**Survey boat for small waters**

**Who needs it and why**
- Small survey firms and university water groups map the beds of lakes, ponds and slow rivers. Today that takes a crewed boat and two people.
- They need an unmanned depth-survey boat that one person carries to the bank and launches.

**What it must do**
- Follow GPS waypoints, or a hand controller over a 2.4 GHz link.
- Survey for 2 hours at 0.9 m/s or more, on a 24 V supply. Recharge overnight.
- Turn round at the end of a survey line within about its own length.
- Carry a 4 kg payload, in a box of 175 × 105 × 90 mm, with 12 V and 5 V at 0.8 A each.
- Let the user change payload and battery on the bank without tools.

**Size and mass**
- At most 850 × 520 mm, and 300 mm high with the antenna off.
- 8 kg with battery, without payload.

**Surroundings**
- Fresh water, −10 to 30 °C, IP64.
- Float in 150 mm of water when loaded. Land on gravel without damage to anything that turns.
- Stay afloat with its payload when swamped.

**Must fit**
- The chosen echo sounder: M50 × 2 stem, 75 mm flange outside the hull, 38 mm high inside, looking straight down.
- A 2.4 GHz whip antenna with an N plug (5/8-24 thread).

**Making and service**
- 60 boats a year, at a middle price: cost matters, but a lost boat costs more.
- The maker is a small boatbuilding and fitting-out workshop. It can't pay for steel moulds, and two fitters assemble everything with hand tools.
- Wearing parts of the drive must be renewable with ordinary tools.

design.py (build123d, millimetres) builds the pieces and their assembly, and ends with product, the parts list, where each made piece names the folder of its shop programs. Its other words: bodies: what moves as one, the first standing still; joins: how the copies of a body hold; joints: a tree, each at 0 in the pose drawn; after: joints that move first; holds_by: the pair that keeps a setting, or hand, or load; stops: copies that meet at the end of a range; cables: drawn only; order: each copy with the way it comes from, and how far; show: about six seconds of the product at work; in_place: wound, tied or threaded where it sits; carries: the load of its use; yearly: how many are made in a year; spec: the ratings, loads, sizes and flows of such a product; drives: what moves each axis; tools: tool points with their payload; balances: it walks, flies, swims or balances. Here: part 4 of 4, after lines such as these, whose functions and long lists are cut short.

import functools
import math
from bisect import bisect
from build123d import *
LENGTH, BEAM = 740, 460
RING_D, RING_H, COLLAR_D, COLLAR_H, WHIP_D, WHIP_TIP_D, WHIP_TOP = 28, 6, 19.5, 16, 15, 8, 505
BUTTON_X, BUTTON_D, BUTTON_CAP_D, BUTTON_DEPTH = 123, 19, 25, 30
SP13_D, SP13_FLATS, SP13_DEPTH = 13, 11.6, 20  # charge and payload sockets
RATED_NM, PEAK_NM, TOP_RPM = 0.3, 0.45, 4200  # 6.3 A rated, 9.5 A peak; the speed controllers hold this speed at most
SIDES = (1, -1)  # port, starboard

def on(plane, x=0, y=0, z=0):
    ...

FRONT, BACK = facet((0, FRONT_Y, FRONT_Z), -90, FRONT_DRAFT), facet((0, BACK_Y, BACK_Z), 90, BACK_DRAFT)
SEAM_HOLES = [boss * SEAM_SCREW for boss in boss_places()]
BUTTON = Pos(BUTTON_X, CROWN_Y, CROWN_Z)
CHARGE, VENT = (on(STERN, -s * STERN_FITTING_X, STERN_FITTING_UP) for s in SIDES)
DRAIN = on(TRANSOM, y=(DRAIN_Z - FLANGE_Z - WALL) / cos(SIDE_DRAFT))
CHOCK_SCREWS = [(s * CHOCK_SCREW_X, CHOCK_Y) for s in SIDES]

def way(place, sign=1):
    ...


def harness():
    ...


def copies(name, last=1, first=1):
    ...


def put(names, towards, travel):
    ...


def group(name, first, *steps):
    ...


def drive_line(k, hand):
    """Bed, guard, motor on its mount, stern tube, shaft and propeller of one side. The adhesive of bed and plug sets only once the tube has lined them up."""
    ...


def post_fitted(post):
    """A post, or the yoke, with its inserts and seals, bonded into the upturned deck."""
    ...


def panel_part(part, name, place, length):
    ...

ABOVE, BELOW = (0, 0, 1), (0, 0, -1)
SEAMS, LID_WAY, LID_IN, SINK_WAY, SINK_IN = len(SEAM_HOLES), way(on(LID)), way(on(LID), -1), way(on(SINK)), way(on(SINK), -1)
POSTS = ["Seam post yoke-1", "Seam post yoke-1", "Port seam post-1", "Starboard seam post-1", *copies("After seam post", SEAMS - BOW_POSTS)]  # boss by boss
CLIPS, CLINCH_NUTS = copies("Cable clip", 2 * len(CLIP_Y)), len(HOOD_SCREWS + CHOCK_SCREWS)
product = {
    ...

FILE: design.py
    # Pack, 24 V 24 Ah, 30 A: its lead plugs into the socket panel under the hatch; from there red (through the 30 A main fuse) and black,
    #   2.5 mm2, go to the power board. 12 A mean at most, 22 A peak.
    # Control 24 V, 0.4 A: through a 3 A fuse and the power button (two 0.5 mm2 leads). It charges the speed controllers through 10 ohm,
    #   and 0.2 s later pulls in the 30 A drive relay and the payload's relay. Switching off drops both relays and, apart from them, the throttles.
    #   The boat's converters are fed through 4.7 ohm onto 47 uF, and the payload's have 47 uF too, so that switching on doesn't ring.
    # Each motor: three 1 mm2 phase leads (9.5 A peak) and a thermistor lead to its own 30 A speed controller, which two 1.5 mm2 leads feed.
    # Each speed controller: a three-core lead from the control board, with throttle and speed telemetry. No brakes, no encoders.
    # 12 V 1 A, 5 V 1 A, 3.3 V 1 A for the boat alone: converters on the power board; a six-core lead takes them and the pack's voltage to the control board.
    # Echo sounder: 12 V 40 mA and NMEA 0183. Radio: 5 V 0.8 A and a serial port; its coaxial lead goes to the N socket.
    # GNSS receiver: 5 V 0.12 A, a serial port and I2C. Processor, inertial unit, 16 MB survey log and CAN driver: 3.3 V 100 mA.
    # Leak probes: a two-core lead from each sponson to the control board.
    # Payload socket: 24 V behind a 1.1 A resettable fuse, 12, 5 and 3.3 V at 1 A from three converters of its own (a five-core lead), and CAN
    #   from the control board, by which the log is read out too.
    # Charge socket: 29.4 V 5 A, two 0.75 mm2 leads, through a diode and a 7.5 A fuse to the pack; its pins are dead without the charger.
    # Button and charge leads part at the deck power plug, radio and GNSS leads at the deck signal plug; then the deck lifts off.
    # Grease: a 4 mm nylon line from each nipple under the hatch to its motor mount.
    "cables": harness(),
    "order": [
        {"put": ["Hull-1"]},
        put(["Port skid-1", "Starboard skid-1", "Keel skid-1"], BELOW, 60),
        put("Echo sounder-1", BELOW, 60), put("Sounder nut-1", ABOVE, 140), *panel_part("Drain plug-1", "Drain", DRAIN, 10),
        *drive_line(1, "Port"), *drive_line(2, "Starboard"),
        group("fore bearer", "Fore bearer-1", put(copies("Bearer insert", 2), ABOVE, 10)), put("@fore bearer", ABOVE, 120),

        group("aft bearer", "Aft bearer-1", put(copies("Bearer insert", 4, 3), ABOVE, 10)), put("@aft bearer", ABOVE, 120),
        group("panel", "Socket panel-1", put(["Harness plug-1", "Main fuse-1", "Payload socket-1", *copies("Grease nipple", 2)], ABOVE, 25),
              put(["Socket nut-2", *copies("Nipple nut", 2)], BELOW, 45)), put("@panel", ABOVE, 90),
        # The grease lines are plugged in, and each tube is filled, its shaft turning, until grease shows at the bush; a stroke after each day's use keeps it full
        group("tray", "Tray-1", put(copies("Standoff", 8), BELOW, 12), put([*copies("Clinch nut", CLINCH_NUTS), *copies("Chock nut", 2)], BELOW, 5),
              *(step for k, side in enumerate(SIDES, 1) for step in (
                  put(copies("Clinch nut", CLINCH_NUTS + 2 * k, CLINCH_NUTS + 2 * k - 1), (-side, 0, 0), 5), put(f"Speed controller-{k}", (side, 0, 0), 10),
                  put(f"Battery buffer-{k}", (-side, 0, 0), 30), put(f"Battery buffer-{k + 2}", BELOW, 5),
                  put(copies("Lug screw", 4 + 2 * k, 3 + 2 * k), (side, 0, 0), 15))),
              put([*CLIPS, *copies("Tray runner", 2), "Power board-1", "Control board-1", "Deck power socket-1", "Deck signal socket-1"], ABOVE, 40),
              put("Battery chock-1", ABOVE, 40), put([*copies("Board screw", 8), *copies("Chock screw", len(CHOCK_SCREWS))], ABOVE, 40)),
        put("@tray", ABOVE, 100), put(copies("Tray screw", 4), ABOVE, 90),
        # Now the leads are laid and plugged into the boards; they have no steps of their own
        put("Splash hood-1", ABOVE, 90), put(copies("Lug screw", 4), ABOVE, 90),
        # Pack and slide are set down on the runners and pushed forward under the rails; with the deck on, they come and go by the hatch, tilted
        {"put": ["Battery-1"], "path": [[0, 150, 0], [0, 0, 90]]}, {"put": ["Battery strap-1"], "in_place": "tied"}, put("Battery plug-1", ABOVE, 40),
        group("slide", "Payload slide-1", put("Payload mat-1", ABOVE, 80), put(copies("Battery buffer", 6, 5), (0, -1, 0), 10),
              {"put": copies("Payload strap", 2), "in_place": "threaded"}),
        {"put": ["@slide"], "path": [[0, 30, 0], [0, 0, 90]]}, put("After chock-1", ABOVE, 80), put(copies("Thumb screw", 2), ABOVE, 80),
        # These hang on the deck's leads, and are plugged in through the open hatch once the deck is on
        put(["Deck power plug-1", "Deck signal plug-1"], (0, 1, 0), 12),
        group("deck", "Deck-1",
              # The pads are sanded, primed and clamped onto the sheet's tool side, in plain view; a jig with the hull's hole pattern holds the posts' feet until they have cured.
              # The cord leaves each post a standing pull of 26 N at most, and its bond an edge peel of 1.5 MPa
              *(step for post in POSTS[1:] for step in post_fitted(post)),
              put("Seam seal cord-1", BELOW, 15),
              put("Antenna seal-1", BELOW, 60), put("Antenna socket-1", BELOW, 60), put("Antenna nut-1", ABOVE, 20),
              *panel_part("Power button-1", "Button", BUTTON, BUTTON_DEPTH), *panel_part("Charge socket-1", "Socket", CHARGE, SP13_DEPTH),
              *panel_part("Breather vent-1", "Vent", VENT, 10),
              group("sink", "Heat sink-1", put("Sink gasket-1", SINK_IN, 10)), put("@sink", SINK_WAY, 40),
              put(copies("Sink washer", 4), SINK_IN, 20), put(copies("Sink screw", 4), SINK_IN, 20),
              put("Thermal pad-1", SINK_IN, 20), put("Radio-1", SINK_IN, 20), put(copies("Radio screw", 4), SINK_IN, 20),
              put(["GNSS receiver-1", "Flotation block-1", "Bow flotation block-1", "Pack flotation block-1", *copies("Side flotation block", 2),
                   *copies("Deck clip", 2)], BELOW, 130),
              put(["Port sponson block-1", "Starboard sponson block-1"], BELOW, 130), put("Hatch gasket-1", LID_WAY, 20),
              group("lid", "Lid-1", put("Lid stiffener-1", LID_IN, 10), put([*copies("Hinge lid leaf", 2), *copies("Hinge deck leaf", 2)], LID_WAY, 30),
                    put(copies("Hinge washer", 8, 5), LID_IN, 10), put(copies("Hinge screw", 8, 5), LID_IN, 10),
                    put("Latch seal-1", LID_WAY, 5), put(["Latch body-1", "Latch knob-1"], LID_WAY, 15), put("Latch nut-1", LID_IN, 12)),
              put("@lid", ABOVE, 40), put(copies("Hinge washer", 4), way(on(BACK), -1), 10), put(copies("Hinge screw", 4), way(on(BACK), -1), 10),
              put("Latch cam-1", LID_IN, 10), put("Cam washer-1", LID_IN, 10), put("Cam screw, thread lock-1", LID_IN, 10)),
        put("@deck", ABOVE, 120),
        *(put(f"Seam {part}-{k}", way(hole), 15) for k, hole in enumerate(SEAM_HOLES, 1) for part in ("washer", "screw")),
        put(["Antenna plug-1", "Antenna whip-1"], ABOVE, 15),
    ],
    "show": [
        {"move": {"latch": 90}, "seconds": 0.5}, {"move": {"hatch": 100}, "seconds": 1},
        {"move": {"hatch": 0}, "seconds": 1}, {"move": {"latch": 0}, "seconds": 0.5},
        {"move": {"port propeller": 1800, "starboard propeller": -1800}, "seconds": 2, "steady": True},  # ahead along a survey line
        {"move": {"port propeller": 2880, "starboard propeller": -720}, "seconds": 1.2, "steady": True},  # turning on the spot
    ],
    "spec": {"size": [LENGTH, BEAM, WHIP_TOP], "grams": 8000, "volts": 24, "watts": 288, "ip": 64, "run_hours": 2, "celsius": [-10, 30], "use": "outdoor",
             "rpm": TOP_RPM, "loads": [{"joint": f"{hand} propeller", "newton_metres": PEAK_NM} for hand in ("port", "starboard")]},
}
